Subject: Six-rotor spraying drone, 30 L

Hello,

We supply contractors who spray orchards, rice and steep fields where a tractor can't go. We want a battery-powered six-rotor spraying drone that takes off with 30 L of liquid. We expect to sell 300 a year.

It must fly on two of the packs our customers already own, joined in series for 44.4 V. Each is a 6-cell, 32 Ah pack of 214 x 121 x 65 mm and 3.6 kg, and is changed by hand without tools. A loaded hover may draw 8.8 kW. One pair of packs has to empty one full tank, at 4 L/min or more and 3 bar. For gusts we want total thrust of at least 1.6 times the full take-off weight. A short circuit in one motor's supply must not cut the others.

Crews work from farm tracks, so with everything spread it may sweep no more than 3.2 m. For the trailer, one person must be able to fold it without tools to 1.3 m across, and it may stand 950 mm high. Two people lift it in and out, so we ask for 24.5 kg without packs and liquid. With a full tank it must stand safely on a 15 degree slope.

Our guidance needs two satellite antennas at least 450 mm apart, above the propellers. The tank is filled from a 50 mm hose.

It will live with fertiliser, pesticide, dust and wet leaves at 0 to 40 °C, and is rinsed with a hose every evening.

Please tell us openly where a target can't be held.

Regards,
Product manager, field equipment

**Design reasoning**

**What has to be lifted**

I start from the take-off mass. Liquid is 30 kg and the packs are 7.2 kg. If the machine itself ends near 28 kg, the total is 65 kg, or 638 N, so each rotor holds 106 N in a hover. The gust reserve of 1.6 asks for 170 N a rotor; I aim at 195 N.

Propeller diameter settles the power. Induced power at a given thrust is inversely proportional to diameter. A 36 inch (915 mm) propeller needs about 4.5 N m at 2,750 rpm, which is 1.3 kW at the shaft and 7.8 kW for six. That leaves 12 % of the 8.8 kW for losses. A 30 inch propeller would need about a fifth more and break the limit. A 40 inch one would save power, but its arms grow by 101 mm, which hurts the folding below.

With the rotors on a 975 mm radius, neighbours are also 975 mm apart, so the tips clear by 60 mm and the swept span is 1,950 + 915 = 2,865 mm.

**Where the tank and packs go**

The tank is 280 mm deep. On top of the body, whose upper plate ends 691 mm above the floor, it would reach 971 mm and miss the height limit. It also puts 30 kg high up. So it hangs under the body between the legs, with the packs in a shallow trough on its top, close to the centre. The trough is 218 mm long for the 214 mm packs, with a rib between them. The packs stand up to 580 mm and the lowest leg clamps are at 596 mm, so they slide out sideways.

The tank is rotation-moulded HDPE with a 3 mm wall: at 300 a year a blow mould won't pay. Rotation moulding gives no accurate threads, so the filler spout is turned and spin-welded on, with an 84 mm mouth for the hose. Most screw seats are spin-welded bosses.

**Folding 614 mm of arm**

The body's inner arms end at folds 440 mm from the centre, and 614 mm of arm lies beyond. If the arms swung sideways, a right angle would put their ends 755 mm from the centre, 1.5 m across; swung 20 degrees further, they only just come under 1.3 m, with each motor housing close beside the next knuckle. So they drop. Hanging, the propeller tops lie 143 mm outside the pin, which gives about 1,180 mm across with the blades folded along the arms.

This sets the height of the machine. The pin is 626.5 mm above the floor, and the end caps hang 12 mm clear. That is why the arm axis is at 660 mm.

The pin sits 33.5 mm under the tube's axis, so thrust presses the joint faces together above it. At 195 N and 535 mm the joint sees 104 N m. With the pressure centred about 50 mm above the pin, the pin carries 2.1 kN: 21 MPa in double shear at 8 mm. The latch on top carries no thrust. It holds the arm's weight while its rotor stands, about 13 N m over 66.5 mm, or 200 N. It is a sprung rocker that rides over its catch pin as the arm is raised.

**Arms**

We don't laminate carbon, so the arms are aluminium, and I pay for that in mass. The inner arm is an A356 investment casting with a 2 mm wall, a 60 x 56 mm box at the body that flares down to a 40 mm tube. One casting replaces a tube and its root clamp, and 1,800 a year carry the wax tool. Where the flare ends, full thrust gives 195 N x 713 mm = 139 N m on 2,160 mm³, or 64 MPa.

The outer arm is 40 x 1.5 mm 6061 tube. Its weakest place is the slot where the spray hose enters: 83 N m there gives about 66 MPa on the remaining section, before the notch effect. The slot's fatigue life with that notch has still to be worked out. Both tubes are bonded into milled 6061 hinge halves and cross-bolted. A steel tube round each bolt takes the clamping force, so the thin walls aren't crushed.

**Motors and propellers**

A direct-drive outrunner avoids a gearbox in the dust. The bought stator and magnet set is rated at 5.2 N m against 4.5 in hover, and 9.5 N m peak against about 8 at 195 N. I build the carrier, bell and shaft round it with two 6001 sealed bearings. Vanes under the bell's roof draw air over the coils. The controller sits in a milled housing under the motor, clamped round the tube, so its heat goes into metal.

The blades fold on 12 mm pins. At 3,900 rpm each blade pulls 0.18 kg x 0.203 m x (408 rad/s)² = 6.1 kN. A pin held only in the hub would be bent as a cantilever, so a 4 mm top plate holds its other end. The blades are moulded in PPS-GF40 over an aluminium eye. A disc spring presses each root with 490 N, which gives about 2 N m of friction, so a folded blade stays put.

**Legs, antennas, cover**

Two loops of 20 x 1.5 mm 6061 tube form the skids, 660 mm apart with about 500 mm flat on the ground. Rails welded between the legs carry the tank, and a strut ties each rail to a side arm. Loop, rail and strut are welded soft and aged together. The antenna masts clamp to the side arms 273 mm from the centre. The canopy is vacuum-formed ASA, since 300 a year don't justify an injection mould of that size.

**Power, signals and liquid**

The packs feed a heavy-copper board between the two body plates through 35 mm² leads. Hover takes 200 A and all motors at their limit 540 A; the plugs stand 300 A, and 600 A at peak. Each arm has its own 100 A fuse. There is no main fuse, because blowing it would drop the aircraft. A short ahead of the arm fuses is therefore left to the packs' own protection; please confirm that yours have it.

The sleeved leads run through the fold low in the bore, 23 mm from the pin, so folding draws out at most about 36 mm (a quarter turn at that radius), which is stored as loose turns in the inner arm. The hose passes outside the knuckle. Liquid goes from the tank through filter, pump and flow meter to a distributor under the body, so none is led inside it.

**Assembly and service**

Legs, tank, motors and outer arms are built as units. The inner arms are bolted between the plates, the undercarriage goes on from below, then the outer arms are pinned. Leads are plugged into the open motor housings before lid and motor close them. Canopy and propellers come last. Two screws free the canopy; four free a propeller.

**Check against the brief**

- 30 L: met; it stands 430 mm above the floor, and the filler mouth's lower lip is at about 480 mm, so the tank has room above that level.
- Hover at 8.8 kW: estimated at the limit, and that without the fold dampers and splash guard; to be tested with them fitted. The pump takes 0.09 kW of it, so motors and controllers together must reach at least 90 % efficiency. If they don't, we need a better motor or lighter arms and blades.
- One charge per tank: 32 Ah at 200 A is 9.6 min at full weight; 30 L at 4 L/min takes 7.5 min. The margin for transit is thin. To be tested.
- 4 L/min at 3 bar: the six tips pass 4.7 L/min; the pump's 8 L/min isn't rated at that pressure. To be tested.
- Thrust reserve: 6 x 195 / 638 = 1.8 by calculation; to be tested. Its 3,900 rpm needs more than 39 V at the motors, so how far your packs sag at 540 A must be measured first.
- Motor short: separate fuses; clearing the fault and flying on five rotors are to be tested.
- Span 3.2 m: met, 2,865 mm.
- Folded 1.3 m without tools: the width is met, about 1,180 mm. Safe folding by one person is missed, because an arm that slips from the hand falls freely; see the weak spots.
- Height 950 mm: met, 844 mm.
- Mass 24.5 kg: missed. My budget adds up to about 27.9 kg. Carbon blades alone would save 0.7 kg. That leaves 27.2 kg, and the fold dampers and splash guard named below come on top. Before release we need your answer: will you accept a good 14 kg for each of the two people, or should we price carbon blades and bought carbon outer tubes, which would save some mass but still miss 24.5 kg?
- 15 degree slope: met for tipping; even with the centre of mass as high as the arms it tips only beyond 20 degrees. Whether the bare skids slide on wet grass is to be tested.
- Antennas 450 mm apart: met, 546 mm apart and about 60 mm above the propellers.
- 50 mm filling hose: met, the mouth is 84 mm wide and its strainer nowhere under 65 mm inside.
- Pack change: two straps and no tools, but the packs must be turned round the side strut on the way out, and on each side a lead has to be held out of the way. To be tried.
- Chemicals, rinsing and 40 °C: the board is varnished and the bearings sealed, but the canopy is open below, and the motors' heat on a hot day is not yet known. To be tested, with no pressure jets. Fertiliser will attack the bare aluminium of the motors, their housings, the blade eyes, pump tray and canopy tabs, and the blackened steel of the clamp and hub screws, circlips and magnet rings: the first must be anodised, the others given a corrosion-proof coating. The electronics under the canopy need a splash guard, which isn't in the model yet.

Weak spots: an arm must be lowered by hand, because the stop's face lies only 6 to 14 mm from the pin and a free fall can bend the knuckle. After such a fall, pin and lugs need inspection. The arm can also strike whoever folds it, so before release each fold must get a damper that lets it sink slowly, and an arm must be let go on it without harm. The dampers aren't in the model yet and will cost some mass and hover power. Still to be worked out are a damper that holds back the arm's 13 N m and takes about 15 J over the quarter turn, and anchorages on both sides of the knuckle that keep it clear of the hose and the latch all the way down. Hard landings on the slim legs need a drop test, and the blades a spin test for flutter.

design.py (build123d, millimetres) builds the pieces and their assembly, and ends with product, the parts list, where each made piece names the folder of its shop programs. Its other words: bodies: what moves as one, the first standing still; joins: how the copies of a body hold; joints: a tree, each at 0 in the pose drawn; stops: copies that meet at the end of a range; springs: their two ends; cables: drawn only; order: each copy with the way it comes from, and how far; show: about six seconds of the product at work; carries: the load of its use; yearly: how many are made in a year; spec: the ratings, loads, sizes and flows of such a product; drives: what moves each axis; tools: tool points with their payload; balances: it walks, flies, swims or balances; tolerances: datums, sizes and fits that matter, by piece. Part 1 of 4:

FILE: design.py
"""Six-rotor crop sprayer, 30 L. The filler neck is the nose (-x); the flight packs are taken out."""
import functools
import math

from build123d import *


# ---- Layout. Heights on the arms and the body count from the arms' axis.
ARM_Z = 660
ARM_ANGLES = [30 + 60 * k for k in range(6)]
SIDE_ARMS, LEG_ARMS = (1, 4), (0, 2, 3, 5)
ROTOR_R, FOLD_R = 975, 440
HUB_ANGLES = [117, 3, 62, 111, 177, 66]
BLADE_LAGS = [(4, -4), (0, 0), (-6, 6), (-7, 7), (-6, 6), (0, 0)]
CLEAR = {3: 3.4, 4: 4.5, 5: 5.5, 6: 6.6}  # clearance holes
PITCH = {3: 0.5, 4: 0.7, 5: 0.8, 6: 1}
LEAD_IN = 0.5

PLATE_T, PLATE_FLAT, LOBE_R, LOBE_W = 3, 168, 195, 78
EDGE_BREAK = 0.3  # round both faces of the bottom plate, where a hand reaches in for the packs, and the top plate's upper face, which the masts' leads cross
WINDOW_D = 180  # the power board comes out through it
CARD_L, CARD_W, CARD_T = 202, 58, 2  # the controller's card bridges the window
CARD_SCREWS = [(x, y) for x in (-96, 96) for y in (-12, 12)]
ROOT_W, ROOT_H, ROOT_CORNER, ROOT_WALL = 60, 56, 7, 2
ROOT_START, FLARE_START, FLARE_END = 97, 203, 262
ROOT_COLUMNS, COLUMN_Y, COLUMN_D = (104, 145, 186), 33, 9
ROOT_BOLTS = [(x, s * COLUMN_Y) for s in (-1, 1) for x in ROOT_COLUMNS]
TUBE_D, TUBE_WALL = 40, 1.5
DECK = ROOT_H / 2 + PLATE_T
LEAD_HOLES, LEAD_HOLE, MAIN_LEAD_D = [(128, -12), (128, 12)], 16, 12
SERVICE_HOLES, SERVICE_HOLE = [(75, -130), (75, 130)], 20  # beside the packs' bay
BOARD_D, BOARD_T, BOARD_POST, BOARD_SCREW_R = 150, 2.4, 20, 68
BOARD_Z = -ROOT_H / 2 + BOARD_POST
SOCKET_R, SOCKET_PIN_R, SOCKET_PITCH, ARM_PLUG_L = 47, 50, 10.9, 40  # XT90PW
AUX_R, AUX_ANGLES, AUX_PITCH, AUX_H = 46, (300, 60), 5, 19  # XT30UPB
TERMINALS, TERMINAL_SIZE, TERMINAL_BLOCKS, TERMINAL_PINS, TERMINAL_PITCH, LUG_Z = [(3, -12), (3, 12)], (34, 16), (-9, 9), 6, 2.54, 18  # two blocks a pole
CAPACITORS, DISTRIBUTOR_SCREWS = [(-22, -7), (-22, 7)], [(-17, 0), (17, 0)]

# ---- Canopy
CANOPY_WALL, CANOPY_DRAFT, CANOPY_ROUND = 2, 3, 6
SKIRT_Z, EAVES_Z, CROWN_Z, CROWN_R = -26, 42, 86, 700
PANEL_W, PANEL_CURVE, PANEL_ENDS, PANEL_STEP, PANEL_SLOPE, PANEL_ROUND, RIDGE = 236, 250, (-140, 122), 9, 50, 4, 40  # the raised panel on the crown
RIDGE_FLAT = 1  # so much is off the ridge's top, for the canopy to lie on while it is trimmed
SKIRT_FLAT, HOOD_R, HOOD_W, HOOD_TOP, HOOD_CORNER, ROOF_SLOPE = 178, 207, 92, 45, 11, 32
NOTCH_W, NOTCH_TOP, LEAD_NOTCH_TOP = 62, 28.3, 35  # close over four arms, so that it can't rock; the masts' leads come in over the other two
CANOPY_SCREW_Z, WHIP_ANGLES, WHIP_HOLE = 8, (120, 240), 6.5
WHIP_NOTCH_R, WHIP_NOTCH_W = 152, 18  # in the top plate: the whips' sockets and leads rise through it with the canopy
TAB_T, TAB_W, TAB_FOOT, TAB_TOP, TAB_BEND, TAB_SCREWS = 2, 28, 143, 18, 2, [(151, -7), (151, 7)]
CLINCH_HOLE = 5.4  # for an M4 clinch nut

# ---- Fold
SLEEVE_D, SOCKET_D, SOCKET_FLOOR, HINGE_BORE, MOUTH_ROUND = 44, 40.3, 10, 33, 2
CRUSH_D, CRUSH_WALL, CRUSH_HOLE = 7, 0.9, 7.2  # the socket bolt clamps a steel tube, not the arm
FIXED_L, FOLDING_L, FIXED_BOLT, FOLDING_BOLT = 57, 65, -47, 53
SPOT_Y, SPOT_D, PAD_Z, BLEND_R = 21.4, 10, 23.5, 6.5
PIN_Z, PIN_D, LUG_R, LUG_FLAT, LUG_ROOT, FORK_W, LUG_W = -33.5, 8, 9.5, 9, 22, 30, 14
HEEL = (6, 14)  # the stop's face, from and to below the pin; the arm is lowered onto it by hand
EAR_W, EAR_SLOT, LATCH_W, LATCH_Z, DOWEL_D = 26, 10.4, 10, 33, 5
CATCH_X, LATCH_X, FIXED_EAR, FOLDING_EAR, HOOK_PLAY = -8, 13, 16, 32, 0.1
HOOK_RAMP, TOE, TOE_GAP = (7, 6), (2, 6), 0.3  # the ramp's run and rise; the toe's ends, and its gap when the hook is on its pin
DOWEL_PRESS = 0.02  # m6 dowels in holes reamed so much under size
SPRING_X, SPRING_D, SPRING_WIRE, SPRING_FREE, SPRING_SEAT = 26, 6, 0.7, 21, 1.5
LATCH_SEAT_Z, LATCH_OPEN, FOLD_ANGLE = 39, 20, 90
SPRING_L = LATCH_SEAT_Z - PAD_Z + SPRING_SEAT
TUBE_START, TUBE_END = FOLD_R + SOCKET_FLOOR, 1052
HOSE_D, HOSE_TIE_X = 8, -38  # the hose passes beside the knuckle
HOSE_ENTRY_X, HOSE_SLOT = 110, (30, 12)  # and goes into the outer tube from below
HARNESS_D, HARNESS_Z = 11, -10.3  # the sleeved leads lie low in the bore, near the pin

# ---- Motor pod, from the rotor's axis
POD_IN, POD_OUT, POD_W, POD_LOW, POD_TOP, POD_WALL = -88, 52, 64, 20, 43, 3
CLAMP_L, CLAMP_W, CLAMP_GAP, CLAMP_LOW, CLAMP_EAR, CLAMP_ROUND = 96, 47, 1, -27, -8, 12
POD_SCREW_Y, FLANK_HOLE_AT, FLANK_HOLE = 27.5, (43, -12), 4
CLAMP_SCREWS = [(x, s * POD_SCREW_Y) for x in (-36, 36) for s in (-1, 1)]
MOTOR_SCREWS = [(x, s * POD_SCREW_Y) for x in (-15, 15) for s in (-1, 1)]  # their tips lie under the stator's yoke, inside the coils
LID_SCREWS, LID_T = [(-80, -24), (-80, 24)], 2
WIRE_X, WIRE_HOLE, POD_PIN_X, POD_PIN_D = 28, 20, -36, 4
PHASE_X, PHASE_HOLE = -40, 14
NOZZLE_X, HOSE_HOLE, MOUNT_SCREW = -13, 11, 18
GLUE_GAP = 0.15  # all round a bonded plug or socket
MOUNT_L, MOUNT_W, MOUNT_T, MOUNT_H, MOUNT_FLOOR = 46, 23, 6, 18, 4
DROP_D, DROP_WALL, DROP_END = 18, 1.5, -164
LIGHT_W, LIGHT_H, LIGHT_SEAT, LIGHT_LEAD, LIGHT_HOLE = 36, 13, 1.5, 11, 4
CAP_D, CAP_L, CAP_WALL = 45, 26, 2
MOTOR_Z = POD_TOP + LID_T
FLANGE_D, FLANGE_T, STATOR_D, STATOR_BORE, STATOR_Z, STACK = 100, 5, 96, 56, 52.5, 16
BEARING_BORE, BEARING_D, BEARING_W, SPACER_L, LIP_BORE = 12, 28, 8, 5, 25  # 6001-2RS, with C3 clearance because both rings are pressed
BEARING_SEAT_D = BEARING_D - 0.02  # N7, so that it stays tight when the carrier is warm
BEARING_ZS = (MOTOR_Z, MOTOR_Z + BEARING_W + SPACER_L)
BEARING_TOP = BEARING_ZS[1] + BEARING_W
LIP_T, STATOR_LEDGE = 1.5, 1  # the hub screws' tips pass over the lip, and the motor screws come up beside the ledge
TOWER_TOP = BEARING_TOP + LIP_T
LIGHTENING_R, LIGHTENING_D = 21, 9
INLET_R, INLET_D, INLET_ANGLES = 40, 12, (30, 78, 102, 150)  # cooling air comes in beside the housing
RING_D, RING_BORE, RING_LOW, RING_TOP, MAGNETS, SLOTS = 107, 103, 52, 72, 42, 36  # bore and magnets
BELL_D, BELL_TOP, BELL_SPIGOT, BELL_ROOM, BELL_ROOF, BELL_HUB_D, BELL_HUB_Z, BELL_BOSS_D = 108, 79, 69, 98, 76, 42, 70, 17
VANES, VANE_W, VENT_H, VENT_CUTTER, VENT_CUTTER_R = 8, 3, 2.5, 50, 70  # vanes under the roof throw the air out of the slots in the rim
SHAFT_HEAD_D, SHAFT_HEAD, SHAFT_END = 18, 3, 42.4
SHAFT_RELIEF_D, SHAFT_RELIEF = 11.8, 1.1  # under the head, for the grinding wheel to run out

# ---- Propeller
PROP_R, PIVOT_X, HUB_W, HUB_BLOCK, HUB_FOOT = 457.5, 38, 36, 38, 2
HUB_SCREWS = [(x, y) for x in (-11, 11) for y in (-11, 11)]  # on a circle of 31
HUB_DECK, WASHER_D, WASHER_T, BLADE_ROOT_T, BLADE_ROOT_W, HUB_PLATE_T, BUSH_D = 87, 28, 0.5, 11, 34, 4, 12
DISC_GAP = 1.2  # a disc spring presses in it with 490 N, so that a folded blade stays
BLADE_Z = HUB_DECK + WASHER_T + BLADE_ROOT_T / 2
BLADE_TOP = BLADE_Z + BLADE_ROOT_T / 2
HUB_TOP = BLADE_TOP + WASHER_T + DISC_GAP
BUSH_PLAY, BUSH_PRESS, BUSH_FLANGE_D, BUSH_FLANGE, SPIGOT_D, SPIGOT_L, BLADE_FOLD = 0.04, 0.015, 16, 1.5, 9, 3.7, 96
BUSH_THREAD, SCREW_WASHER = 16, (6.4, 12, 1.6)
# span from the pivot, leading edge, trailing edge, pitch angle, thickness; the twist is that of a 36 x 11 inch propeller
BLADE_ROWS = [(40, 20, -22, 4, 6.3), (62, 26, -36, 15, 6.5), (88, 32, -50, 17, 6.5), (118, 35, -57, 15.5, 6.5), (150, 36, -58, 13.5, 6.5), (185, 36, -55, 11.8, 6.3), (220, 35, -51, 10.4, 5.9),
              (255, 34, -46, 9.3, 5.3), (290, 32.5, -40.5, 8.4, 4.7), (325, 30.5, -35, 7.7, 4.1), (360, 28, -29.5, 7.1, 3.4), (390, 25.5, -24.5, 6.7, 2.8), (PROP_R - PIVOT_X, 23, -19.5, 6.3, 2.2)]
BLADE_CAMBER = 0.02  # of the chord
BLADE_SHANK = 22
EYE_T, EYE_W, EYE_END, EYE_CORNER, EYE_KEY_D = 3, 28, 38, 10, 5  # a metal eye is moulded into the root
EYE_KEYS = [(x, y) for x in (19, 29) for y in (-6, 6)]
EYE_PIN_X, EYE_PIN_D, EYE_SEAT_D = 11, 3, 5  # a stepped pin of the mould clocks the eye and holds it in the middle; the washers cover its mark

# ---- Landing gear, from the floor
LEG_D, LEG_WALL, LEG_BEND, SKID_X, SKID_Y = 20, 1.5, 65, 342, 330
SADDLE_H, SADDLE_W, SADDLE_L, SADDLE_T, LEG_CAP_H, LEG_CAP_SCREW = 18, 26, 48, 10, 15, 17
LEG_CAP_BORE, LEG_CAP_SEAT = 9.5, -9.5  # the heads are sunk, for the packs to pass under
LEG_Z, KNEE_Y, LEG_TAIL = ARM_Z - DECK - SADDLE_H, 182, 16
SADDLE_SPAN = math.hypot(ROOT_COLUMNS[2] - ROOT_COLUMNS[0], 2 * COLUMN_Y)
SADDLE_TURN = math.degrees(math.atan2(2 * COLUMN_Y, ROOT_COLUMNS[2] - ROOT_COLUMNS[0]))
RAIL_D, RAIL_WALL, RAIL_Y, RAIL_Z, RAIL_X, RAIL_BEND, RAIL_BOLT_X = 16, 3, 200, 308, 172, 55, 115
RAIL_BUSH_D, RAIL_BUSH_WALL, RAIL_BUSH_L, RAIL_HOLE = 9, 1.8, 18, 9.1  # welded through the rail, for the tank screw to clamp
RAIL_VENT = 3  # under the strut's cope: the rail breathes through the open strut while it is welded and aged
STRUT_R, STRUT_FOOT, STRUT_BEND, STRUT_STOP, STRUT_Z = 357, 296, 45, 3, RAIL_Z - (LEG_D - RAIL_D) / 2
COLLAR_W, COLLAR_WALL, COLLAR_BOLT, COLLAR_EAR, COLLAR_EAR_T, TANG_T = 16, 4, 31, 38, 4.5, 5
TANG_R, TANG_L, PLUG_COLLAR, PLUG_L = 7, 11, 4, 20
MAST_R, MAST_D, MAST_TOP, PUCK_D, PUCK_H = 273, 14, 168, 70, 16
MAST_SLEEVE_BORE, MAST_SLEEVE_D, MAST_SLEEVE_L = 3, 4, 25  # tight on each mast's lead, where it passes between the canopy and the top plate's edge

# ---- Tank, 30 L up to 430 above the floor: a point and the outward normal of each facet on the +y side
TANK_WALL, TANK_ROUND, LEDGE_ROUND, LEDGE_COVE, NECK_ROUND = 3, 30, 8, 4, 6
TANK_W, TANK_TOP, TANK_FLOOR, SHOULDER_Z, SHOULDER_Y, TANK_REAR = 444, 525, 245, 482, 125, 262
# A mould of two halves forms only the blind seats in the flanks; the others sit in spin-welded bosses, and each tank is leak-tested
BOSS_D, BOSS_L, BOSS_FLANGE, BOSS_T, BOSS_WELD, INSERT_D, INSERT_L = 12, 12, 20, 2, 0.04, 8, 11
FLANK_INSERT_D, FLANK_INSERT_L, FLANK_WELL = 6, 8, 2.5  # a rounded well under each takes the melt
PACK_SEAT, PACK_DEPTH, PACK_DRAFT, PACK_RIB, RIB_SLOPE = (-100, 118), 10, 3, 10, 50  # a trough for two packs of 214 x 121 x 65, with a rib between them
TOP_SEAT_X, TOP_SEAT_Y, CHANNEL_W, CHANNEL_DEPTH = (50, 132), 108, 28, 3  # a channel keeps the inner bosses under the packs
LEDGE_Z = RAIL_Z + RAIL_BUSH_L / 2 + BOSS_T
BACK_X, BACK_SLOPE, BACK_LOW = 152, 45, 415
TANK_FACETS = [((0, 0, TANK_TOP), (0, 0, 1)), ((0, 0, TANK_FLOOR), (0, 0, -1)), ((0, TANK_W / 2, 0), (0, 1, 0)),
               ((0, SHOULDER_Y, TANK_TOP), (0, TANK_TOP - SHOULDER_Z, TANK_W / 2 - SHOULDER_Y)),
               ((TANK_REAR, 0, BACK_LOW), (8, 0, -1)), ((BACK_X, 0, TANK_TOP), (1, 0, 1)), ((148, TANK_W / 2, 0), (3, 4, 0)),
               ((-105, 0, TANK_TOP), (-2, 0, 3)), ((-275, 0, 0), (-1, 0, 0)), ((-148, TANK_W / 2, 0), (-3, 4, 0)),
               ((-160, 200, LEDGE_Z), (-20, 9, -10))]
BELLY_FACETS = [((0, 0, 380), (0, 0, 1)), ((0, 0, TANK_FLOOR), (0, 0, -1)), ((0, 186, LEDGE_Z), (0, 10, -1)),
                ((0, 185, 262), (0, 1, -5)), ((238, 0, LEDGE_Z), (3, 0, -1)), ((160, 186, LEDGE_Z), (12, 15, -4)),
                ((-215, 0, LEDGE_Z), (-1, 0, -1)), ((-120, 186, LEDGE_Z), (-5, 3, -3))]
GROOVE_X, GROOVE_R, GROOVE_DEPTH, GROOVE_L, SIDE_SEAT_Z, BACK_GROOVE_L = 78, 30, 5, 180, 350, 110
NECK_D, NECK_TILT, NECK_TOP, NECK_L, NECK_FOOT, NECK_BEND = 112, 22, (-324, 0, 497), 74, (-170, 0, 385), 64
SPOUT_D, SPOUT_L, SPOUT_FLANGE, SPOUT_RELIEF, NECK_HOLE, MOUTH_D = 104, 20, 5, 4, 92, 84
FILLER_D, FILLER_H, FILLER_WALL, FILLER_RIBS, FILLER_PITCH, GASKET_T = 110, 20, 3, 24, 3, 2
GASKET_FREE, VENT_D, VENT_R = 3, 3, 5.5  # the foam is squeezed by a third when the cap's rim lands
OUTLET_AT, OUTLET_HOLE, LEVEL_AT, LEVEL_HOLE = (50, 76), 21, (50, 20), 12
TRAY_T, TRAY_BEND, TRAY_DEPTH, TRAY_W, TRAY_FLANGE, TRAY_X = 2, 2, 80, 136, 22, (-145, 5)
TRAY_BOLTS = [(x, s * (TRAY_W / 2 + 13)) for x in (-105, -15) for s in (-1, 1)]
TRAY_TOP = TANK_FLOOR - BOSS_T
TRAY_FLOOR = TRAY_TOP - TRAY_DEPTH
PUMP_AT, PUMP_SCREWS = (-80, -15), [(x, y) for x in (-42, 42) for y in (-38, 38)]
METER_AT, RADAR_AT, SENSOR_SCREW = (-65, 50), (-80, -15), 18
NOSE_H, NOSE_Z, NOSE_RADAR_Y, NOSE_CAMERA_Y = 62, 36, -20, 34

UP = (Align.CENTER, Align.CENTER, Align.MIN)
DOWN = (Align.CENTER, Align.CENTER, Align.MAX)


def sin(angle):
    return math.sin(math.radians(angle))


def cos(angle):
    return math.cos(math.radians(angle))


def polar(r, angle):
    return (r * cos(angle), r * sin(angle))


def across(x, z, y=0):
    """A place whose z axis lies across the arm, along +y."""
    return Pos(x, y, z) * Rot(-90, 0, 0)


def turned(outline):
    """A solid of revolution from (radius, height) corners."""
    with BuildPart() as part:
        with BuildSketch(Plane.XZ):
            with BuildLine():
                Polyline(*outline, close=True)
            make_face()
        revolve(axis=Axis.Z)
    return part.part


def faceted(facets, radius, inset, dome=None):
    """A convex body behind its facets, all edges rounded; inset gives the room inside a wall."""
    with BuildPart() as body:
        Box(2000, 2000, 2000)
        for point, normal in facets:
            split(bisect_by=Plane(Vector(point) - Vector(normal).normalized() * radius, z_dir=normal), keep=Keep.BOTTOM)
        if dome:
            with Locations(Pos(0, 0, dome[0] - dome[1]) * Rot(90, 0, 0) * Rot(0, 0, -90)):
                Sphere(dome[1] - radius, mode=Mode.INTERSECT)
        offset(amount=radius - inset, kind=Kind.ARC)
    return body.part


def both_sides(facets):
    return facets + [((p[0], -p[1], p[2]), (n[0], -n[1], n[2])) for p, n in facets if n[1]]


def bent(points, radius, d, wall=0):
    """A tube, or a rod, through corner points, with one bend radius."""
    with BuildPart() as tube:
        with BuildLine() as path:
            FilletPolyline(*points, radius=radius)
        with BuildSketch(Plane(points[0], z_dir=Vector(points[1]) - Vector(points[0]))):
            Circle(d / 2)
            if wall:
                Circle(d / 2 - wall, mode=Mode.SUBTRACT)
        sweep(path=path.wire())
    return tube.part


def corners(sketch, test):
    return [v for v in sketch.vertices() if test(v)]


# ---------------------------------------------------------------- centre frame
BOARD_SCREWS = [polar(BOARD_SCREW_R, 60 * k) for k in range(6)]
AUX_SOCKETS = [Rot(0, 0, angle) * Pos(AUX_R, 0) for angle in AUX_ANGLES]


def plate_outline():
    with BuildSketch() as outline:
        RegularPolygon(PLATE_FLAT, 6, major_radius=False, rotation=ARM_ANGLES[0])
        for angle in ARM_ANGLES[:3]:
            Rectangle(2 * LOBE_R, LOBE_W, rotation=angle)
        fillet(outline.vertices(), 5)
        for angle in ARM_ANGLES:
            with Locations(Rot(0, 0, angle)), Locations(*ROOT_BOLTS):
                Circle(CLEAR[4] / 2, mode=Mode.SUBTRACT)
    return outline.sketch


def make_top_plate():
    with BuildPart() as plate:
        extrude(plate_outline(), amount=PLATE_T)
        Hole(WINDOW_D / 2)
        for angle in WHIP_ANGLES:
            with BuildSketch(), Locations(polar(WHIP_NOTCH_R + 20, angle)):
                SlotCenterToCenter(40, WHIP_NOTCH_W, rotation=angle)
            extrude(amount=PLATE_T, mode=Mode.SUBTRACT)
        with Locations(*CARD_SCREWS):
            Hole(3 / 2)
    return plate.part


def make_controller_card():
    with BuildPart() as card:
        with BuildSketch() as outline:
            Rectangle(CARD_L, CARD_W)
            chamfer(outline.vertices(), 11)
            fillet(outline.vertices(), 4)
        extrude(amount=CARD_T)
        with Locations(*CARD_SCREWS):
            Hole(CLEAR[3] / 2)
    return card.part


def make_bottom_plate():
    with BuildPart() as plate:
        extrude(plate_outline(), amount=PLATE_T)
        with Locations(*LEAD_HOLES):
            Hole(LEAD_HOLE / 2)
        with Locations(*SERVICE_HOLES):
            Hole(SERVICE_HOLE / 2)
        with Locations(*BOARD_SCREWS, *DISTRIBUTOR_SCREWS, *[(s * x, y) for x, y in TAB_SCREWS for s in (-1, 1)]):
            Hole(CLEAR[3] / 2)
    return plate.part


def arm_section(x, w, h, corner, d, blend):
    """Across the inner arm: a rounded box whose flanks lean 1 degree (blend 0), a circle (blend 1), or between."""
    with BuildSketch() as box:
        lean = h / 2 * sin(1)
        Polygon((w / 2, 0), (w / 2 - lean, h / 2), (lean - w / 2, h / 2), (-w / 2, 0), (lean - w / 2, -h / 2), (w / 2 - lean, -h / 2), align=None)
        fillet(corners(box, lambda v: abs(v.Y) > 1), corner)
    edges = []
    for edge in sorted(box.edges(), key=lambda e: math.atan2((e @ 0.5).Y, (e @ 0.5).X)):
        points = [edge @ (i / 8) for i in range(9)]
        points = points if points[0].cross(points[1]).Z > 0 else points[::-1]
        points = [p * (1 - blend) + p.normalized() * (d / 2 * blend) for p in points]
        if blend == 0 and edge.geom_type == GeomType.LINE:
            edges.append(Edge.make_line(points[0], points[-1]))
        elif blend in (0, 1):
            edges.append(Edge.make_three_point_arc(points[0], points[4], points[-1]))
        else:
            edges.append(Edge.make_spline(points))
    return Face(Wire(edges)).moved(Plane.YZ.offset(x).location)


def flare(w, h, corner, d):
    return [arm_section(FLARE_START + (FLARE_END - FLARE_START) * t, w, h, corner, d, 1 - (1 - t) ** 1.6) for t in (0, 0.25, 0.5, 0.75, 1)]


ARM_END = FOLD_R - SOCKET_FLOOR


def arm_body(inset):
    """Root box, flare and tube, less a wall."""
    with BuildPart() as body:
        sections = flare(ROOT_W - 2 * inset, ROOT_H - 2 * inset, ROOT_CORNER - inset, TUBE_D - 2 * inset)
        loft(sections)
        extrude(sections[0], amount=FLARE_START - ROOT_START, dir=(-1, 0, 0))
        with BuildSketch(Plane.YZ.offset(FLARE_END)):
            Circle(TUBE_D / 2 - inset)
        extrude(amount=ARM_END - FLARE_END)
    return body.part


@functools.cache
def inner_arm_outside():
    with BuildPart() as arm:
        add(arm_body(0))
        chamfer(arm.edges().group_by(Axis.X)[-1], LEAD_IN)
        with BuildSketch(), Locations(*[(x, 0) for x in ROOT_COLUMNS]):
            SlotCenterToCenter(2 * COLUMN_Y, COLUMN_D, rotation=90)
        extrude(amount=ROOT_H / 2, both=True)
    return arm.part


def make_inner_arm():
    """It bears 76 N m in a loaded hover, 35 MPa where the flare ends; the root bolts clamp its metal columns."""
    with BuildPart() as arm:
        add(inner_arm_outside())
        add(arm_body(ROOT_WALL), mode=Mode.SUBTRACT)
        with Locations(*ROOT_BOLTS):
            Hole(CLEAR[4] / 2)
        with Locations(across(FOLD_R + FIXED_BOLT, 0)):
            Cylinder(CRUSH_HOLE / 2, 2 * TUBE_D, mode=Mode.SUBTRACT)
    return arm.part


def skirt_plane(angle, z=CANOPY_SCREW_Z):
    """The outside of the canopy's skirt between two arms."""
    r = SKIRT_FLAT - (z - SKIRT_Z) * math.tan(math.radians(CANOPY_DRAFT))
    return Plane((*polar(r, angle), z), x_dir=(*polar(1, angle + 90), 0), z_dir=(*polar(cos(CANOPY_DRAFT), angle), sin(CANOPY_DRAFT)))


def crown_panel(inset):
    """Bowed flanks, straight ends, and two domes that meet in a low ridge from nose to tail."""
    foot, flank = CROWN_Z - PANEL_STEP - 8, PANEL_CURVE / sin(PANEL_SLOPE)
    with BuildPart() as panel:
        with Locations((0, 0, EAVES_Z)):
            Box(2 * HOOD_R, 2 * HOOD_R, CROWN_Z, align=UP)
        for s, x in zip((-1, 1), PANEL_ENDS):
            split(bisect_by=Plane((x, 0, foot), z_dir=(s * sin(PANEL_SLOPE), 0, cos(PANEL_SLOPE))).offset(-inset), keep=Keep.BOTTOM)
            for y, z, r in ((PANEL_CURVE - PANEL_W / 2, foot - flank * cos(PANEL_SLOPE), flank), (RIDGE, CROWN_Z + RIDGE_FLAT - math.sqrt(CROWN_R**2 - RIDGE**2), CROWN_R)):
                with Locations(Pos(0, s * y, z) * Rot(0, 90, 0)):
                    Sphere(r - inset, mode=Mode.INTERSECT)
        fillet([edge for edge in panel.edges() if edge.center().Z > EAVES_Z + 1 and abs(edge.center().Y) > 1], PANEL_ROUND - inset)
        split(bisect_by=Plane.XY.offset(CROWN_Z - inset), keep=Keep.BOTTOM)
    return panel.part


@functools.cache
def canopy_body(inset):
    """Skirt, roof facets, crown and the six hoods, running on below the rim."""
    low = ((0, 0, SKIRT_Z - 30), (0, 0, -1))
    facets = [low]
    for angle in range(0, 360, 60):
        eaves = skirt_plane(angle, EAVES_Z)
        facets += [(eaves.origin, eaves.z_dir), (eaves.origin, (*polar(sin(ROOF_SLOPE), angle), cos(ROOF_SLOPE)))]
    facets += [((0, s * (HOOD_R - 14), EAVES_Z), (0, s * sin(25), cos(25))) for s in (-1, 1)]
    with BuildPart() as hood:
        with BuildSketch(Plane.XY.offset(SKIRT_Z - 10)):
            with Locations((HOOD_R + 10 * sin(CANOPY_DRAFT) - inset, 0)):
                RectangleRounded(90, HOOD_W + 20 * sin(CANOPY_DRAFT) - 2 * inset, HOOD_CORNER - inset, align=(Align.MAX, Align.CENTER))
        extrude(amount=HOOD_TOP - SKIRT_Z + 10 - inset, taper=CANOPY_DRAFT)
        fillet(hood.edges().group_by(Axis.Z)[-1], CANOPY_ROUND - 1 - inset)
    with BuildPart() as body:
        add(faceted(facets, CANOPY_ROUND, inset, (CROWN_Z - PANEL_STEP, CROWN_R)))
        add(crown_panel(inset))
        with Locations(*[Rot(0, 0, angle) for angle in ARM_ANGLES]):
            add(hood.part)
    return body.part


def make_canopy():
    with BuildPart() as canopy:
        add(canopy_body(0))
        add(canopy_body(CANOPY_WALL), mode=Mode.SUBTRACT)
        split(bisect_by=Plane.XY.offset(SKIRT_Z))
        with Locations(*[Pos(*polar(HOOD_R, angle), LEAD_NOTCH_TOP if k in SIDE_ARMS else NOTCH_TOP) * Rot(0, 0, angle) for k, angle in enumerate(ARM_ANGLES)]):
            Box(24, NOTCH_W, 80, align=DOWN, mode=Mode.SUBTRACT)
        with Locations(skirt_plane(0), skirt_plane(180)):
            Cylinder(CLEAR[4] / 2, 12, mode=Mode.SUBTRACT)
        with Locations(*[skirt_plane(angle) for angle in WHIP_ANGLES]):
            Cylinder(WHIP_HOLE / 2, 12, mode=Mode.SUBTRACT)
    return canopy.part


def tab_corners():
    """The tab's middle line: foot, corner, top."""
    def behind(z):
        return (SKIRT_FLAT - (z - SKIRT_Z) * math.tan(math.radians(CANOPY_DRAFT)) - (CANOPY_WALL + TAB_T / 2) / cos(CANOPY_DRAFT), z)
    foot = -ROOT_H / 2 + TAB_T / 2
    return [(TAB_FOOT, foot), behind(foot), behind(TAB_TOP)]


def folded_strip(points, t, radius):
    """The edge view of sheet of thickness t bent through the corners of its middle line."""
    with BuildSketch() as strip:
        with BuildLine() as middle:
            FilletPolyline(*points, radius=radius + t / 2)
        trace(middle.line, line_width=t)
    return strip.sketch


def make_canopy_tab():
    with BuildPart() as tab:
        with BuildSketch(Plane.XZ):
            add(folded_strip(tab_corners(), TAB_T, TAB_BEND))
        extrude(amount=TAB_W / 2, both=True)
        with Locations(*[(x, y, -ROOT_H / 2) for x, y in TAB_SCREWS]):
            Cylinder(CLEAR[3] / 2, 10, mode=Mode.SUBTRACT)
        with Locations(skirt_plane(0)):
            Cylinder(CLINCH_HOLE / 2, 20, mode=Mode.SUBTRACT)
    return tab.part


def make_power_board():
    with BuildPart() as board:
        Cylinder(BOARD_D / 2, BOARD_T, align=UP)
        with Locations(*BOARD_SCREWS):
            Hole(3.2 / 2)
        with PolarLocations(SOCKET_PIN_R, 6, ARM_ANGLES[0]), GridLocations(1, SOCKET_PITCH, 1, 2):
            Hole(3.8 / 2)  # the pins of an XT90PW
        with Locations(*AUX_SOCKETS), GridLocations(1, AUX_PITCH, 1, 2):
            Hole(1.8 / 2)  # the pins of an XT30UPB
        with Locations(*TERMINALS), Locations(*[(x, 0) for x in TERMINAL_BLOCKS]), GridLocations(TERMINAL_PITCH, TERMINAL_PITCH, TERMINAL_PINS, TERMINAL_PINS):
            Hole(1.6 / 2)  # the pins of a power terminal
        with Locations(*TERMINALS):
            Hole(1.6 / 2)
        with Locations(*CAPACITORS), GridLocations(5, 1, 2, 1):
            Hole(1.2 / 2)
    return board.part


# ---------------------------------------------------------------- landing gear
def saddle_place(k):
    """Under an arm's root, across two of its bolts, with y along the leg."""
    turn = SADDLE_TURN if k in (2, 5) else -SADDLE_TURN
    return Rot(0, 0, ARM_ANGLES[k]) * Pos(ROOT_COLUMNS[1], 0, LEG_Z) * Rot(0, 0, turn)


def skid_corners():
    """The loop on the -y side, from its rear top end."""
    seat = saddle_place(5).position
    way = Vector(*polar(1, ARM_ANGLES[5] + SADDLE_TURN - 90))
    rear = [seat - way * LEG_TAIL, seat + way * ((KNEE_Y + seat.Y) / -way.Y), Vector(SKID_X, -SKID_Y, LEG_D / 2)]
    return [tuple(p) for p in rear] + [(-p.X, p.Y, p.Z) for p in rear[::-1]]


def leg_plane(side, z=RAIL_Z):
    """Square to the rear (1) or front (-1) leg on the -y side, at a height."""
    knee, foot = (Vector(side * p[0], p[1], p[2]) for p in skid_corners()[1:3])
    return Plane(knee + (foot - knee) * ((knee.Z - z) / (knee.Z - foot.Z)), z_dir=knee - foot)


def rail_corners():
    return [tuple(leg_plane(1).origin), (RAIL_X, -RAIL_Y, RAIL_Z), (-RAIL_X, -RAIL_Y, RAIL_Z), tuple(leg_plane(-1).origin)]


STRUT_EYE = Vector(0, -STRUT_R, ARM_Z - COLLAR_BOLT)
STRUT_WAY = (Vector(0, -STRUT_FOOT, STRUT_Z) - STRUT_EYE).normalized()


def strut_corners():
    return [tuple(STRUT_EYE + STRUT_WAY * (TANG_L + PLUG_COLLAR)), (0, -STRUT_FOOT, STRUT_Z), (0, -RAIL_Y - STRUT_STOP, STRUT_Z)]


def make_skid_loop():
    # Loop, rail and strut are bent in the T4 temper, welded, and aged as one frame before they are coated
    with BuildPart() as loop:
        add(bent(skid_corners(), LEG_BEND, LEG_D, LEG_WALL))
    return loop.part


def make_tank_rail():
    with BuildPart() as rail:
        add(bent(rail_corners(), RAIL_BEND, RAIL_D, RAIL_WALL))
        with Locations(leg_plane(1), leg_plane(-1)):
            Cylinder(LEG_D / 2, 60, mode=Mode.SUBTRACT)  # coped to the legs
        with Locations((RAIL_BOLT_X, -RAIL_Y, RAIL_Z), (-RAIL_BOLT_X, -RAIL_Y, RAIL_Z)):
            Cylinder(RAIL_HOLE / 2, 30, mode=Mode.SUBTRACT)
        with Locations(across(0, RAIL_Z, -RAIL_Y)):
            Cylinder(RAIL_VENT / 2, RAIL_D, align=DOWN, mode=Mode.SUBTRACT)
    return rail.part


def make_rail_bush():
    with BuildPart() as bush:
        Cylinder(RAIL_BUSH_D / 2, RAIL_BUSH_L, align=UP)
        Hole(RAIL_BUSH_D / 2 - RAIL_BUSH_WALL)
    return bush.part


def make_strut():
    with BuildPart() as strut:
        add(bent(strut_corners(), STRUT_BEND, LEG_D, LEG_WALL))
        with Locations(Pos(0, -RAIL_Y, RAIL_Z) * Rot(0, 90, 0)):
            Cylinder(RAIL_D / 2, 40, mode=Mode.SUBTRACT)  # coped to the rail
    return strut.part


def tang_flats():
    """What is milled off a round end to leave a tang with its eye at the origin."""
    with BuildPart() as flats:
        with Locations(*[(0, s * (TANG_T / 2 + 10), TANG_L) for s in (-1, 1)]):
            Box(40, 20, 40, align=DOWN)
        with Locations(across(0, 0)):
            Cylinder(CLEAR[4] / 2, 20)
    return flats.part


STRUT_PLUG_R = LEG_D / 2 - LEG_WALL - GLUE_GAP
STRUT_END_OUTLINE = [(0, -TANG_R + 1), (TANG_R - 2, -TANG_R + 1), (TANG_R, -TANG_R + 3), (TANG_R, TANG_L), (LEG_D / 2, TANG_L), (LEG_D / 2, TANG_L + PLUG_COLLAR),
                     (STRUT_PLUG_R, TANG_L + PLUG_COLLAR), (STRUT_PLUG_R, TANG_L + PLUG_COLLAR + PLUG_L - 1),
                     (STRUT_PLUG_R - 1, TANG_L + PLUG_COLLAR + PLUG_L), (0, TANG_L + PLUG_COLLAR + PLUG_L)]
MAST_L = MAST_TOP - COLLAR_BOLT


def make_strut_end():
    with BuildPart() as end:
        add(turned(STRUT_END_OUTLINE))
        add(tang_flats(), mode=Mode.SUBTRACT)
    return end.part


MAST_TUBE_Z, MAST_WALL, MAST_WIRE_Z, MAST_WIRE_D = TANG_L + PLUG_COLLAR, 1.5, 26, 7
MAST_PLUG_R = MAST_D / 2 - MAST_WALL - GLUE_GAP
MAST_FOOT_OUTLINE = [(0, -TANG_R + 1), (TANG_R - 2, -TANG_R + 1), (MAST_D / 2, -TANG_R + 3), (MAST_D / 2, MAST_TUBE_Z), (MAST_PLUG_R, MAST_TUBE_Z),
                     (MAST_PLUG_R, MAST_TUBE_Z + 13), (MAST_PLUG_R - 1, MAST_TUBE_Z + 14), (0, MAST_TUBE_Z + 14)]


def make_mast_foot():
    with BuildPart() as foot:
        add(turned(MAST_FOOT_OUTLINE))
        add(tang_flats(), mode=Mode.SUBTRACT)
    return foot.part


def make_mast():
    with BuildPart() as mast:
        with BuildSketch():
            Circle(MAST_D / 2)
            Circle(MAST_D / 2 - MAST_WALL, mode=Mode.SUBTRACT)
        extrude(amount=MAST_L - MAST_TUBE_Z)
        with Locations(Pos(0, 0, MAST_WIRE_Z) * Rot(0, -90, 0)):
            Cylinder(MAST_WIRE_D / 2, MAST_D, align=UP, mode=Mode.SUBTRACT)  # the antenna's lead leaves here
    return mast.part


def make_collar_half():
    with BuildPart() as half:
        with BuildSketch(Plane.YZ) as outline:
            Circle(TUBE_D / 2 + COLLAR_WALL)
            Rectangle(TANG_T + 2 * COLLAR_EAR_T, 2 * COLLAR_EAR)
            fillet(corners(outline, lambda v: 1 < abs(v.Y) < COLLAR_EAR - 1), 3.2)
            Circle(TUBE_D / 2, mode=Mode.SUBTRACT)
            split(bisect_by=Plane.YZ.offset(CLAMP_GAP / 2))
        extrude(amount=COLLAR_W / 2, both=True)
        with Locations(*[(0, 0, s * (TUBE_D / 2 + COLLAR_WALL + 10)) for s in (-1, 1)]):
            Box(2 * COLLAR_W, TANG_T, 20, mode=Mode.SUBTRACT)  # room for a tang
        with Locations(across(0, COLLAR_BOLT), across(0, -COLLAR_BOLT)):
            Cylinder(CLEAR[4] / 2, 30, mode=Mode.SUBTRACT)
    return half.part


SADDLE_ENDS = [(s * SADDLE_SPAN / 2, 0) for s in (-1, 1)]
LEG_CAP_SCREWS = [(s * LEG_CAP_SCREW, 0) for s in (-1, 1)]


def make_leg_saddle():
    with BuildPart() as saddle:
        with BuildSketch(Plane.XY.offset(SADDLE_H)) as foot:
            SlotCenterToCenter(SADDLE_SPAN, 14)
            RectangleRounded(SADDLE_L, SADDLE_W, 2)
            fillet(corners(foot, lambda v: abs(abs(v.X) - SADDLE_L / 2) < 0.1 and abs(v.Y) < 8), 3.5)
        extrude(amount=-SADDLE_T)
        with BuildSketch(Plane.XY.offset(CLAMP_GAP / 2)):
            RectangleRounded(SADDLE_L, SADDLE_W, 2)
        extrude(amount=SADDLE_H - CLAMP_GAP / 2)
        with Locations(across(0, 0)):
            Cylinder(LEG_D / 2, 2 * SADDLE_W, mode=Mode.SUBTRACT)
        with Locations(*SADDLE_ENDS):
            Hole(4 / 2)
        with Locations(*LEG_CAP_SCREWS):
            Hole(5 / 2)
    return saddle.part


def make_leg_cap():
    with BuildPart() as cap:
        with BuildSketch(Plane.XY.offset(-LEG_CAP_H)):
            RectangleRounded(SADDLE_L, SADDLE_W, 2)
        extrude(amount=LEG_CAP_H - CLAMP_GAP / 2)
        with Locations(across(0, 0)):
            Cylinder(LEG_D / 2, 2 * SADDLE_W, mode=Mode.SUBTRACT)
        with Locations(*LEG_CAP_SCREWS):
            Hole(CLEAR[5] / 2)
        with Locations(*[(x, y, LEG_CAP_SEAT) for x, y in LEG_CAP_SCREWS]):
            Cylinder(LEG_CAP_BORE / 2, LEG_CAP_H, align=DOWN, mode=Mode.SUBTRACT)
    return cap.part


# ---------------------------------------------------------------- tank
NECK = Plane(NECK_TOP, x_dir=(cos(NECK_TILT), 0, sin(NECK_TILT)), z_dir=(-sin(NECK_TILT), 0, cos(NECK_TILT)))
SHOULDER = Plane((0, -(TANK_W / 2 + SHOULDER_Y) / 2, (TANK_TOP + SHOULDER_Z) / 2), x_dir=(1, 0, 0), z_dir=(0, SHOULDER_Z - TANK_TOP, TANK_W / 2 - SHOULDER_Y))
BACK = Plane((BACK_X, 0, TANK_TOP), x_dir=(0, 1, 0), z_dir=(sin(BACK_SLOPE), 0, cos(BACK_SLOPE)))
LEDGE_SEATS = [Plane((x, y, LEDGE_Z), z_dir=(0, 0, -1)) for y in (-RAIL_Y, RAIL_Y) for x in (-RAIL_BOLT_X, RAIL_BOLT_X)]
TRAY_SEATS = [Plane((x, y, TANK_FLOOR), z_dir=(0, 0, -1)) for x, y in TRAY_BOLTS]
FLANK_SEATS = [Plane((x, s * (TANK_W / 2 - GROOVE_DEPTH), SIDE_SEAT_Z), z_dir=(0, s, 0)) for x in (-GROOVE_X, GROOVE_X) for s in (-1, 1)]
PACK_Z = TANK_TOP - PACK_DEPTH
SPARE_SEATS = [*[Plane((x, s * TOP_SEAT_Y, z), z_dir=(0, 0, 1)) for x, z in zip(TOP_SEAT_X, (PACK_Z - CHANNEL_DEPTH, TANK_TOP)) for s in (-1, 1)],
               *[Plane(BACK.from_local_coords((y, -100)), z_dir=BACK.z_dir) for y in (-112, 112)]]
DIPOLE_SEAT = Plane(SHOULDER.from_local_coords((16, -24)), x_dir=(1, 0, 0), z_dir=SHOULDER.z_dir)
TANK_SEATS = [*LEDGE_SEATS, *TRAY_SEATS, *SPARE_SEATS, DIPOLE_SEAT]
OUTLET_SEAT = Plane((*OUTLET_AT, TANK_FLOOR), x_dir=(1, 0, 0), z_dir=(0, 0, -1))
LEVEL_SEAT = Plane((*LEVEL_AT, TANK_FLOOR), x_dir=(1, 0, 0), z_dir=(0, 0, -1))


def groove(length, inset):
    """A round-ended flute along x, lying on z = 0."""
    with BuildPart() as flute:
        with BuildSketch(Plane.XY.offset(GROOVE_R - GROOVE_DEPTH)):
            SlotCenterToCenter(length, 2 * (GROOVE_R + inset))
            split(bisect_by=Plane.ZX)
        revolve(axis=Axis((0, 0, GROOVE_R - GROOVE_DEPTH), (1, 0, 0)))
    return flute.part


def pack_trough(inset):
    """What is taken out of the tank's top: it runs across the tank, as the mould opens, on either side of the rib."""
    (front, rear), x, rim, lip, low = PACK_SEAT, TOP_SEAT_X[0], TANK_TOP + 0.5, TANK_TOP - 3, PACK_Z - CHANNEL_DEPTH
    with BuildPart() as trough:
        with BuildSketch(Plane.XZ) as profile:
            Polygon((front - 20, lip), (front - PACK_DRAFT, lip), (front, PACK_Z), (x - CHANNEL_W / 2 - 6, PACK_Z), (x - CHANNEL_W / 2, low), (x + CHANNEL_W / 2, low),
                    (x + CHANNEL_W / 2 + 6, PACK_Z), (rear, PACK_Z), (rear + PACK_DRAFT, rim), (rear + 20, rim), (rear + 20, rim + 10), (front - 20, rim + 10), align=None)
            fillet(corners(profile, lambda v: v.Y < rim + 1 and front - 10 < v.X < rear + 10 and v.X not in PACK_SEAT), NECK_ROUND)
            fillet(corners(profile, lambda v: v.X in PACK_SEAT), 2)
            if inset:
                offset(amount=inset)
        extrude(amount=TANK_W, both=True)
        with BuildSketch(Plane.YZ) as rib:
            crest, foot = (PACK_RIB / 2, TANK_TOP - 1), (PACK_RIB / 2 + 30 * cos(RIB_SLOPE), TANK_TOP - 1 - 30 * sin(RIB_SLOPE))
            Polygon(foot, crest, (-crest[0], crest[1]), (-foot[0], foot[1]), align=None)
            fillet(corners(rib, lambda v: v.Y > PACK_Z), NECK_ROUND)
            if inset:
                offset(amount=-inset)
        extrude(amount=TANK_W, both=True, mode=Mode.SUBTRACT)
    return trough.part


@functools.cache
def tank_body(inset):
    with BuildPart() as chest:
        add(faceted(both_sides(TANK_FACETS), TANK_ROUND, inset))
        split(bisect_by=Plane.XY.offset(LEDGE_Z + inset))
        fillet(chest.edges().group_by(Axis.Z)[0], LEDGE_ROUND - inset)
    with BuildPart() as neck:
        add(bent([tuple(NECK.origin - NECK.z_dir * length) for length in (SPOUT_L + inset, NECK_L)] + [NECK_FOOT], NECK_BEND, NECK_D - 2 * inset))
        fillet(neck.faces().filter_by(GeomType.PLANE).sort_by(Axis.Z)[-1].edges(), NECK_ROUND - inset)
    with BuildPart() as socket:
        Cylinder(FLANK_INSERT_D / 2 + inset, 2 * (FLANK_INSERT_L + FLANK_WELL + inset))
        fillet(socket.edges().filter_by(GeomType.CIRCLE), FLANK_WELL + inset)
    with BuildPart() as body:
        add(chest.part)
        add(faceted(both_sides(BELLY_FACETS), TANK_ROUND, inset))
        fillet(body.faces().filter_by(Plane.XY).sort_by(Axis.Z)[1].inner_wires()[0].edges(), LEDGE_COVE + inset)
        add(neck.part)
        for x in (-GROOVE_X, GROOVE_X):  # flutes from the inserts up over the shoulders; the packs' straps lie in them
            for half in (Rot(0, 0, 0), Rot(0, 0, 180)):
                side = Plane((x, -TANK_W / 2, SIDE_SEAT_Z - 7 + GROOVE_L / 2), x_dir=(0, 0, 1), z_dir=(0, -1, 0))
                with Locations(half * side.location, half * SHOULDER.location * Pos(x, 0) * Rot(0, 0, 90)):
                    add(groove(GROOVE_L, inset), mode=Mode.SUBTRACT)
        with Locations(BACK.location * Pos(0, -BACK_GROOVE_L / 2 - 30, 2) * Rot(0, 0, 90)):  # a shallower one down the back
            add(groove(BACK_GROOVE_L, inset), mode=Mode.SUBTRACT)
        add(pack_trough(inset), mode=Mode.SUBTRACT)
        with Locations(*FLANK_SEATS):
            add(socket.part, mode=Mode.SUBTRACT)
    return body.part


@functools.cache
def make_tank():
    with BuildPart() as tank:
        add(tank_body(0))
        add(tank_body(TANK_WALL), mode=Mode.SUBTRACT)
        with Locations(NECK.offset(-SPOUT_L)):
            Cylinder(NECK_HOLE / 2, 12, mode=Mode.SUBTRACT)
        with Locations(*TANK_SEATS):
            Cylinder(BOSS_D / 2, 12, mode=Mode.SUBTRACT)
        with Locations(OUTLET_SEAT):
            Cylinder(OUTLET_HOLE / 2, 12, mode=Mode.SUBTRACT)
        with Locations(LEVEL_SEAT):
            Cylinder(LEVEL_HOLE / 2, 12, mode=Mode.SUBTRACT)
    return tank.part


SPOUT_LAND, SPOUT_ROOT_D, SPOUT_SPIGOT = SPOUT_FLANGE - SPOUT_L, SPOUT_D - 1.4 * FILLER_PITCH, NECK_HOLE - 0.4


def make_filler_spout():
    """Its rim lies on z = 0."""
    with BuildPart() as spout:
        add(turned([(0, 0), (SPOUT_D / 2 - 1, 0), (SPOUT_D / 2, -1), (SPOUT_D / 2, SPOUT_LAND + SPOUT_RELIEF), (SPOUT_ROOT_D / 2, SPOUT_LAND + SPOUT_RELIEF), (SPOUT_ROOT_D / 2, SPOUT_LAND),
                    (FILLER_D / 2, SPOUT_LAND), (FILLER_D / 2, -SPOUT_L), (SPOUT_SPIGOT / 2, -SPOUT_L), (SPOUT_SPIGOT / 2, -SPOUT_L - TANK_WALL), (0, -SPOUT_L - TANK_WALL)]))
        Hole(MOUTH_D / 2)
    return spout.part


FILLER_RIM = FILLER_WALL - FILLER_H
VENT_HOLES = [(0, 0), *[polar(VENT_R, 120 * k) for k in range(3)]]  # for the vent valve's stem, and three for air under its umbrella


def make_filler_cap():
    """Its ceiling lies on z = 0. The thread is 104 x 3."""
    with BuildPart() as cap:
        add(turned([(0, FILLER_WALL), (FILLER_D / 2 - 0.4, FILLER_WALL), (FILLER_D / 2, FILLER_RIM), (SPOUT_D / 2, FILLER_RIM), (SPOUT_D / 2, 0), (0, 0)]))
        fillet(cap.edges().group_by(Axis.Z)[-1], 4)
        with BuildSketch(Plane.XY.offset(FILLER_RIM)):
            with PolarLocations(FILLER_D / 2 - 0.3, FILLER_RIBS):
                Circle(1.2)
        extrude(amount=FILLER_H - 5, taper=1)
        with Locations(*VENT_HOLES):
            Hole(VENT_D / 2)
    return cap.part


def make_cap_gasket():
    """Closed-cell EPDM, drawn as cut; it lies in the relief behind the cap's thread."""
    with BuildPart() as gasket:
        Cylinder(SPOUT_D / 2 - 0.5, GASKET_FREE, align=UP)
        Hole(MOUTH_D / 2 + 2.5)
    return gasket.part


def tray_corners():
    y, top, low = (TRAY_W - TRAY_T) / 2, TRAY_TOP - TRAY_T / 2, TRAY_FLOOR + TRAY_T / 2
    return [(-TRAY_W / 2 - TRAY_FLANGE, top), (-y, top), (-y, low), (y, low), (y, top), (TRAY_W / 2 + TRAY_FLANGE, top)]


NOSE_X, NOSE_W = TRAY_X[0] - 14, 110
PUMP_HOLES = [(PUMP_AT[0] + x, PUMP_AT[1] + y) for x, y in PUMP_SCREWS]
METER_HOLES, RADAR_HOLES = ([(x + s * SENSOR_SCREW, y) for s in (-1, 1)] for x, y in (METER_AT, RADAR_AT))
NOSE = Plane((NOSE_X, 0, TRAY_FLOOR + NOSE_Z), x_dir=(0, 0, 1), z_dir=(-1, 0, 0))
NOSE_HOLES = [(s * SENSOR_SCREW, y) for y in (NOSE_RADAR_Y, NOSE_CAMERA_Y) for s in (-1, 1)]

def make_pump_tray():
    """A hat section under the tank, with a nose flange for radar and camera."""
    with BuildPart() as tray:
        with BuildSketch(Plane.YZ.offset(TRAY_X[0])):
            add(folded_strip(tray_corners(), TRAY_T, TRAY_BEND))
        extrude(amount=TRAY_X[1] - TRAY_X[0])
        with BuildSketch(Plane.XZ):
            low = TRAY_FLOOR + TRAY_T / 2
            add(folded_strip([(TRAY_X[0], low), (NOSE_X + TRAY_T / 2, low), (NOSE_X + TRAY_T / 2, TRAY_FLOOR + NOSE_H)], TRAY_T, TRAY_BEND))
        extrude(amount=NOSE_W / 2, both=True)
        with Locations(*[(x, y, TRAY_TOP) for x, y in TRAY_BOLTS]):
            Cylinder(CLEAR[5] / 2, 10, mode=Mode.SUBTRACT)
        with Locations(*[(x, y, TRAY_FLOOR) for x, y in PUMP_HOLES]):
            Cylinder(CLEAR[4] / 2, 10, mode=Mode.SUBTRACT)
        with Locations(*[(x, y, TRAY_FLOOR) for x, y in METER_HOLES + RADAR_HOLES], *[NOSE.location * Pos(*at) for at in NOSE_HOLES]):
            Cylinder(CLEAR[3] / 2, 10, mode=Mode.SUBTRACT)
    return tray.part


# ---------------------------------------------------------------- fold
def sleeve(length, ear, side):
    """One half of the fold, lying on the given side of x = 0: a round sleeve with a pad above and below."""
    with BuildPart() as half:
        with BuildSketch(Plane.YZ):
            Circle(SLEEVE_D / 2)
        extrude(amount=side * length)
        for width, up, reach in ((EAR_W, 1, ear), (FORK_W, -1, LUG_ROOT)):
            with BuildSketch(Plane.YZ) as pad:
                Circle(SLEEVE_D / 2)
                with Locations((0, up * 20)):
                    Rectangle(width, 40)
                fillet(corners(pad, lambda v: 1 < up * v.Y < 30), BLEND_R)
                Rectangle(2 * SLEEVE_D, 2 * PAD_Z, mode=Mode.INTERSECT)
            extrude(amount=side * reach)
        with Locations(Rot(0, side * 90, 0)):
            add(turned([(0, 0), (HINGE_BORE / 2, 0), (HINGE_BORE / 2, SOCKET_FLOOR), (SOCKET_D / 2, SOCKET_FLOOR),
                        (SOCKET_D / 2, length - LEAD_IN), (SOCKET_D / 2 + LEAD_IN, length), (0, length)]), mode=Mode.SUBTRACT)
        fillet(half.faces().filter_by(Plane.YZ).sort_by(Axis.X)[0 if side > 0 else -1].inner_wires()[0].edges(), MOUTH_ROUND)  # the harness slides over it
        bolt = FOLDING_BOLT if side > 0 else FIXED_BOLT
        with Locations(across(bolt, 0)):
            Cylinder(CRUSH_HOLE / 2, 2 * SLEEVE_D, mode=Mode.SUBTRACT)
        with Locations(across(bolt, 0, SPOT_Y + 2), across(bolt, 0, -SPOT_Y - 2)):
            Cylinder(SPOT_D / 2, 4, mode=Mode.SUBTRACT)
    return half.part


def lug_outline(side):
    """The lug round the fold pin, with its web back to the pad on the given side."""
    with BuildSketch() as lug:
        with Locations((0, PIN_Z)):
            Circle(LUG_R)
        with Locations((0, PIN_Z + LUG_FLAT)):
            Rectangle(30, 5, align=(Align.CENTER, Align.MIN), mode=Mode.SUBTRACT)
        web = [(0, -PAD_Z), (0, PIN_Z), (side * LUG_R * sin(45), PIN_Z - LUG_R * cos(45)), (side * LUG_ROOT, -PAD_Z - 1.5), (side * LUG_ROOT, -PAD_Z)]
        Polygon(*web[::side], align=None)
        if side > 0:  # the heel that meets the fixed half's pad when the arm hangs
            heel = PIN_Z + PAD_Z
            Polygon((0, PIN_Z), (-LUG_R, PIN_Z), (heel, PIN_Z - HEEL[0]), (heel, PIN_Z - HEEL[1]), (heel + 3, PIN_Z - HEEL[1]), (LUG_R * sin(25), PIN_Z - LUG_R * cos(25)), align=None)
    return lug.sketch


def make_fixed_hinge():
    with BuildPart() as half:
        add(sleeve(FIXED_L, FIXED_EAR, -1))
        with BuildSketch(Plane.XZ):
            add(lug_outline(-1))
        extrude(amount=FORK_W / 2, both=True)
        with BuildSketch(Plane.XZ) as ear:
            Polygon((-FIXED_EAR, PAD_Z), (0, PAD_Z), (0, LATCH_Z + 7), (-FIXED_EAR, LATCH_Z + 7), align=None)
            fillet(corners(ear, lambda v: v.Y > LATCH_Z), 4)
        extrude(amount=EAR_W / 2, both=True)
        with Locations((0, 0, PAD_Z)):
            Box(80, EAR_SLOT, 30, align=UP, mode=Mode.SUBTRACT)
        with Locations((0, 0, -PAD_Z)):
            Box(80, LUG_W + 0.2, 30, align=DOWN, mode=Mode.SUBTRACT)
        with Locations(across(0, PIN_Z)):
            Cylinder(PIN_D / 2, 50, mode=Mode.SUBTRACT)
        with Locations(across(CATCH_X, LATCH_Z)):
            Cylinder((DOWEL_D - DOWEL_PRESS) / 2, 50, mode=Mode.SUBTRACT)
    return half.part


def make_folding_hinge():
    with BuildPart() as half:
        add(sleeve(FOLDING_L, FOLDING_EAR, 1))
        with BuildSketch(Plane.XZ):
            add(lug_outline(1))
        extrude(amount=LUG_W / 2, both=True)
        with BuildSketch(Plane.XZ) as ear:
            Polygon((0, PAD_Z), (FOLDING_EAR, PAD_Z), (FOLDING_EAR, LATCH_Z + 7), (0, LATCH_Z + 7), align=None)
            fillet(corners(ear, lambda v: v.Y > LATCH_Z), 4)
        extrude(amount=EAR_W / 2, both=True)
        with Locations((0, 0, PAD_Z)):
            Box(80, EAR_SLOT, 30, align=UP, mode=Mode.SUBTRACT)
        with Locations((SPRING_X, 0, PAD_Z)):
            Cylinder(SPRING_D / 2 + 0.25, 2 * SPRING_SEAT, mode=Mode.SUBTRACT)
        with Locations(across(0, PIN_Z)):
            Cylinder(PIN_D / 2, 50, mode=Mode.SUBTRACT)
        with Locations(across(LATCH_X, LATCH_Z)):
            Cylinder((DOWEL_D - DOWEL_PRESS) / 2, 50, mode=Mode.SUBTRACT)
    return half.part


def make_latch():
    """A rocker with a spring under its thumb pad. Off the catch pin, its toe stops it 1.5 degrees on: as the arm is raised the pin meets the ramp, and the hook drops behind it."""
    hook, rest, tip = CATCH_X - DOWEL_D / 2 - HOOK_PLAY, LATCH_Z + DOWEL_D / 2, LATCH_Z - DOWEL_D / 2
    nose = hook - 1.5 - HOOK_RAMP[0]
    heel = (LATCH_X + 7, LATCH_Z - (LATCH_Z - PAD_Z - 7 * sin(LATCH_OPEN)) / cos(LATCH_OPEN))  # meets the pad when the hook is clear
    with BuildPart() as latch:
        with BuildSketch(Plane.XZ) as outline:
            Polygon((nose, 42), (nose, tip + HOOK_RAMP[1]), (hook - 1.5, tip), (hook, tip), (hook, rest), (0, rest), *[(x, PAD_Z + TOE_GAP) for x in TOE], heel,
                    (heel[0] + 1, LATCH_SEAT_Z - 3), (34, LATCH_SEAT_Z - 3), (34, 49), (27, 49), (16, 43), align=None)
            fillet(corners(outline, lambda v: abs(v.Y - rest) < 0.1 or abs(v.X - heel[0] - 1) < 0.1), 1.6)
            fillet(corners(outline, lambda v: v.Y > 41), 2.5)
        extrude(amount=LATCH_W / 2, both=True)
        with Locations(across(LATCH_X, LATCH_Z)):
            Cylinder(DOWEL_D / 2 + 0.05, 20, mode=Mode.SUBTRACT)
        with Locations((SPRING_X, 0, LATCH_SEAT_Z)):
            Cylinder(SPRING_D / 2 + 0.25, 4, align=DOWN, mode=Mode.SUBTRACT)
    return latch.part


def make_crush_tube():
    with BuildPart() as tube:
        Cylinder(CRUSH_D / 2, 2 * SPOT_Y, align=UP)
        Hole(CRUSH_D / 2 - CRUSH_WALL)
    return tube.part


def make_latch_spring():
    with BuildPart() as spring:
        Cylinder(SPRING_D / 2, SPRING_L, align=UP)
        Hole(SPRING_D / 2 - SPRING_WIRE)
    return spring.part


CLIP_8, CLIP_12 = (7.6, 0.8, 3.2, 1.5, 1.2, 2.6), (11.5, 1, 3.3, 1.8, 1.7, 3.3)  # DIN 471: groove, thickness, lug, back, plier hole, gap
PIN_GROOVE, PIN_END, PIN_HEAD_D, PIN_HEAD, PIN_PLAY = -FORK_W - 0.1, -FORK_W - 3, 12, 2.5, 0.02


def make_fold_pin():
    r = PIN_D / 2 - PIN_PLAY
    with BuildPart() as pin:
        add(turned([(0, PIN_END), (r - LEAD_IN, PIN_END), (r, PIN_END + LEAD_IN), (r, 0), (PIN_HEAD_D / 2, 0), (PIN_HEAD_D / 2, PIN_HEAD - LEAD_IN),
                    (PIN_HEAD_D / 2 - LEAD_IN, PIN_HEAD), (0, PIN_HEAD)]))
        add(turned([(CLIP_8[0] / 2, PIN_GROOVE), (PIN_D, PIN_GROOVE), (PIN_D, PIN_GROOVE - 0.9), (CLIP_8[0] / 2, PIN_GROOVE - 0.9)]), mode=Mode.SUBTRACT)
    return pin.part


TUBE_HOLES = [(WIRE_X, WIRE_HOLE, 1), (POD_PIN_X, POD_PIN_D + 0.2, 1), (NOZZLE_X, HOSE_HOLE, -1)]  # place, size, above or below


def make_outer_tube():
    with BuildPart() as tube:
        with BuildSketch(Plane.YZ.offset(TUBE_START)):
            Circle(TUBE_D / 2)
            Circle(TUBE_D / 2 - TUBE_WALL, mode=Mode.SUBTRACT)
        extrude(amount=TUBE_END - TUBE_START)
        with Locations(across(FOLD_R + FOLDING_BOLT, 0)):
            Cylinder(CRUSH_HOLE / 2, 2 * TUBE_D, mode=Mode.SUBTRACT)
        for x, d, up in TUBE_HOLES:
            with Locations((ROTOR_R + x, 0, up * TUBE_D / 2)):
                Cylinder(d / 2, TUBE_D, mode=Mode.SUBTRACT)
        with BuildSketch(), Locations((FOLD_R + HOSE_ENTRY_X, 0)):
            SlotOverall(*HOSE_SLOT)
        extrude(amount=-TUBE_D, mode=Mode.SUBTRACT)
    return tube.part


# ---------------------------------------------------------------- motor pod
def pod_outline(inset=0):
    with BuildSketch() as outline:
        with Locations(((POD_IN + POD_OUT) / 2, 0)):
            Rectangle(POD_OUT - POD_IN - 2 * inset, POD_W - 2 * inset)
        chamfer(corners(outline, lambda v: v.X > 0), 10 - inset / 2)
        fillet(outline.vertices(), 6)
    return outline.sketch
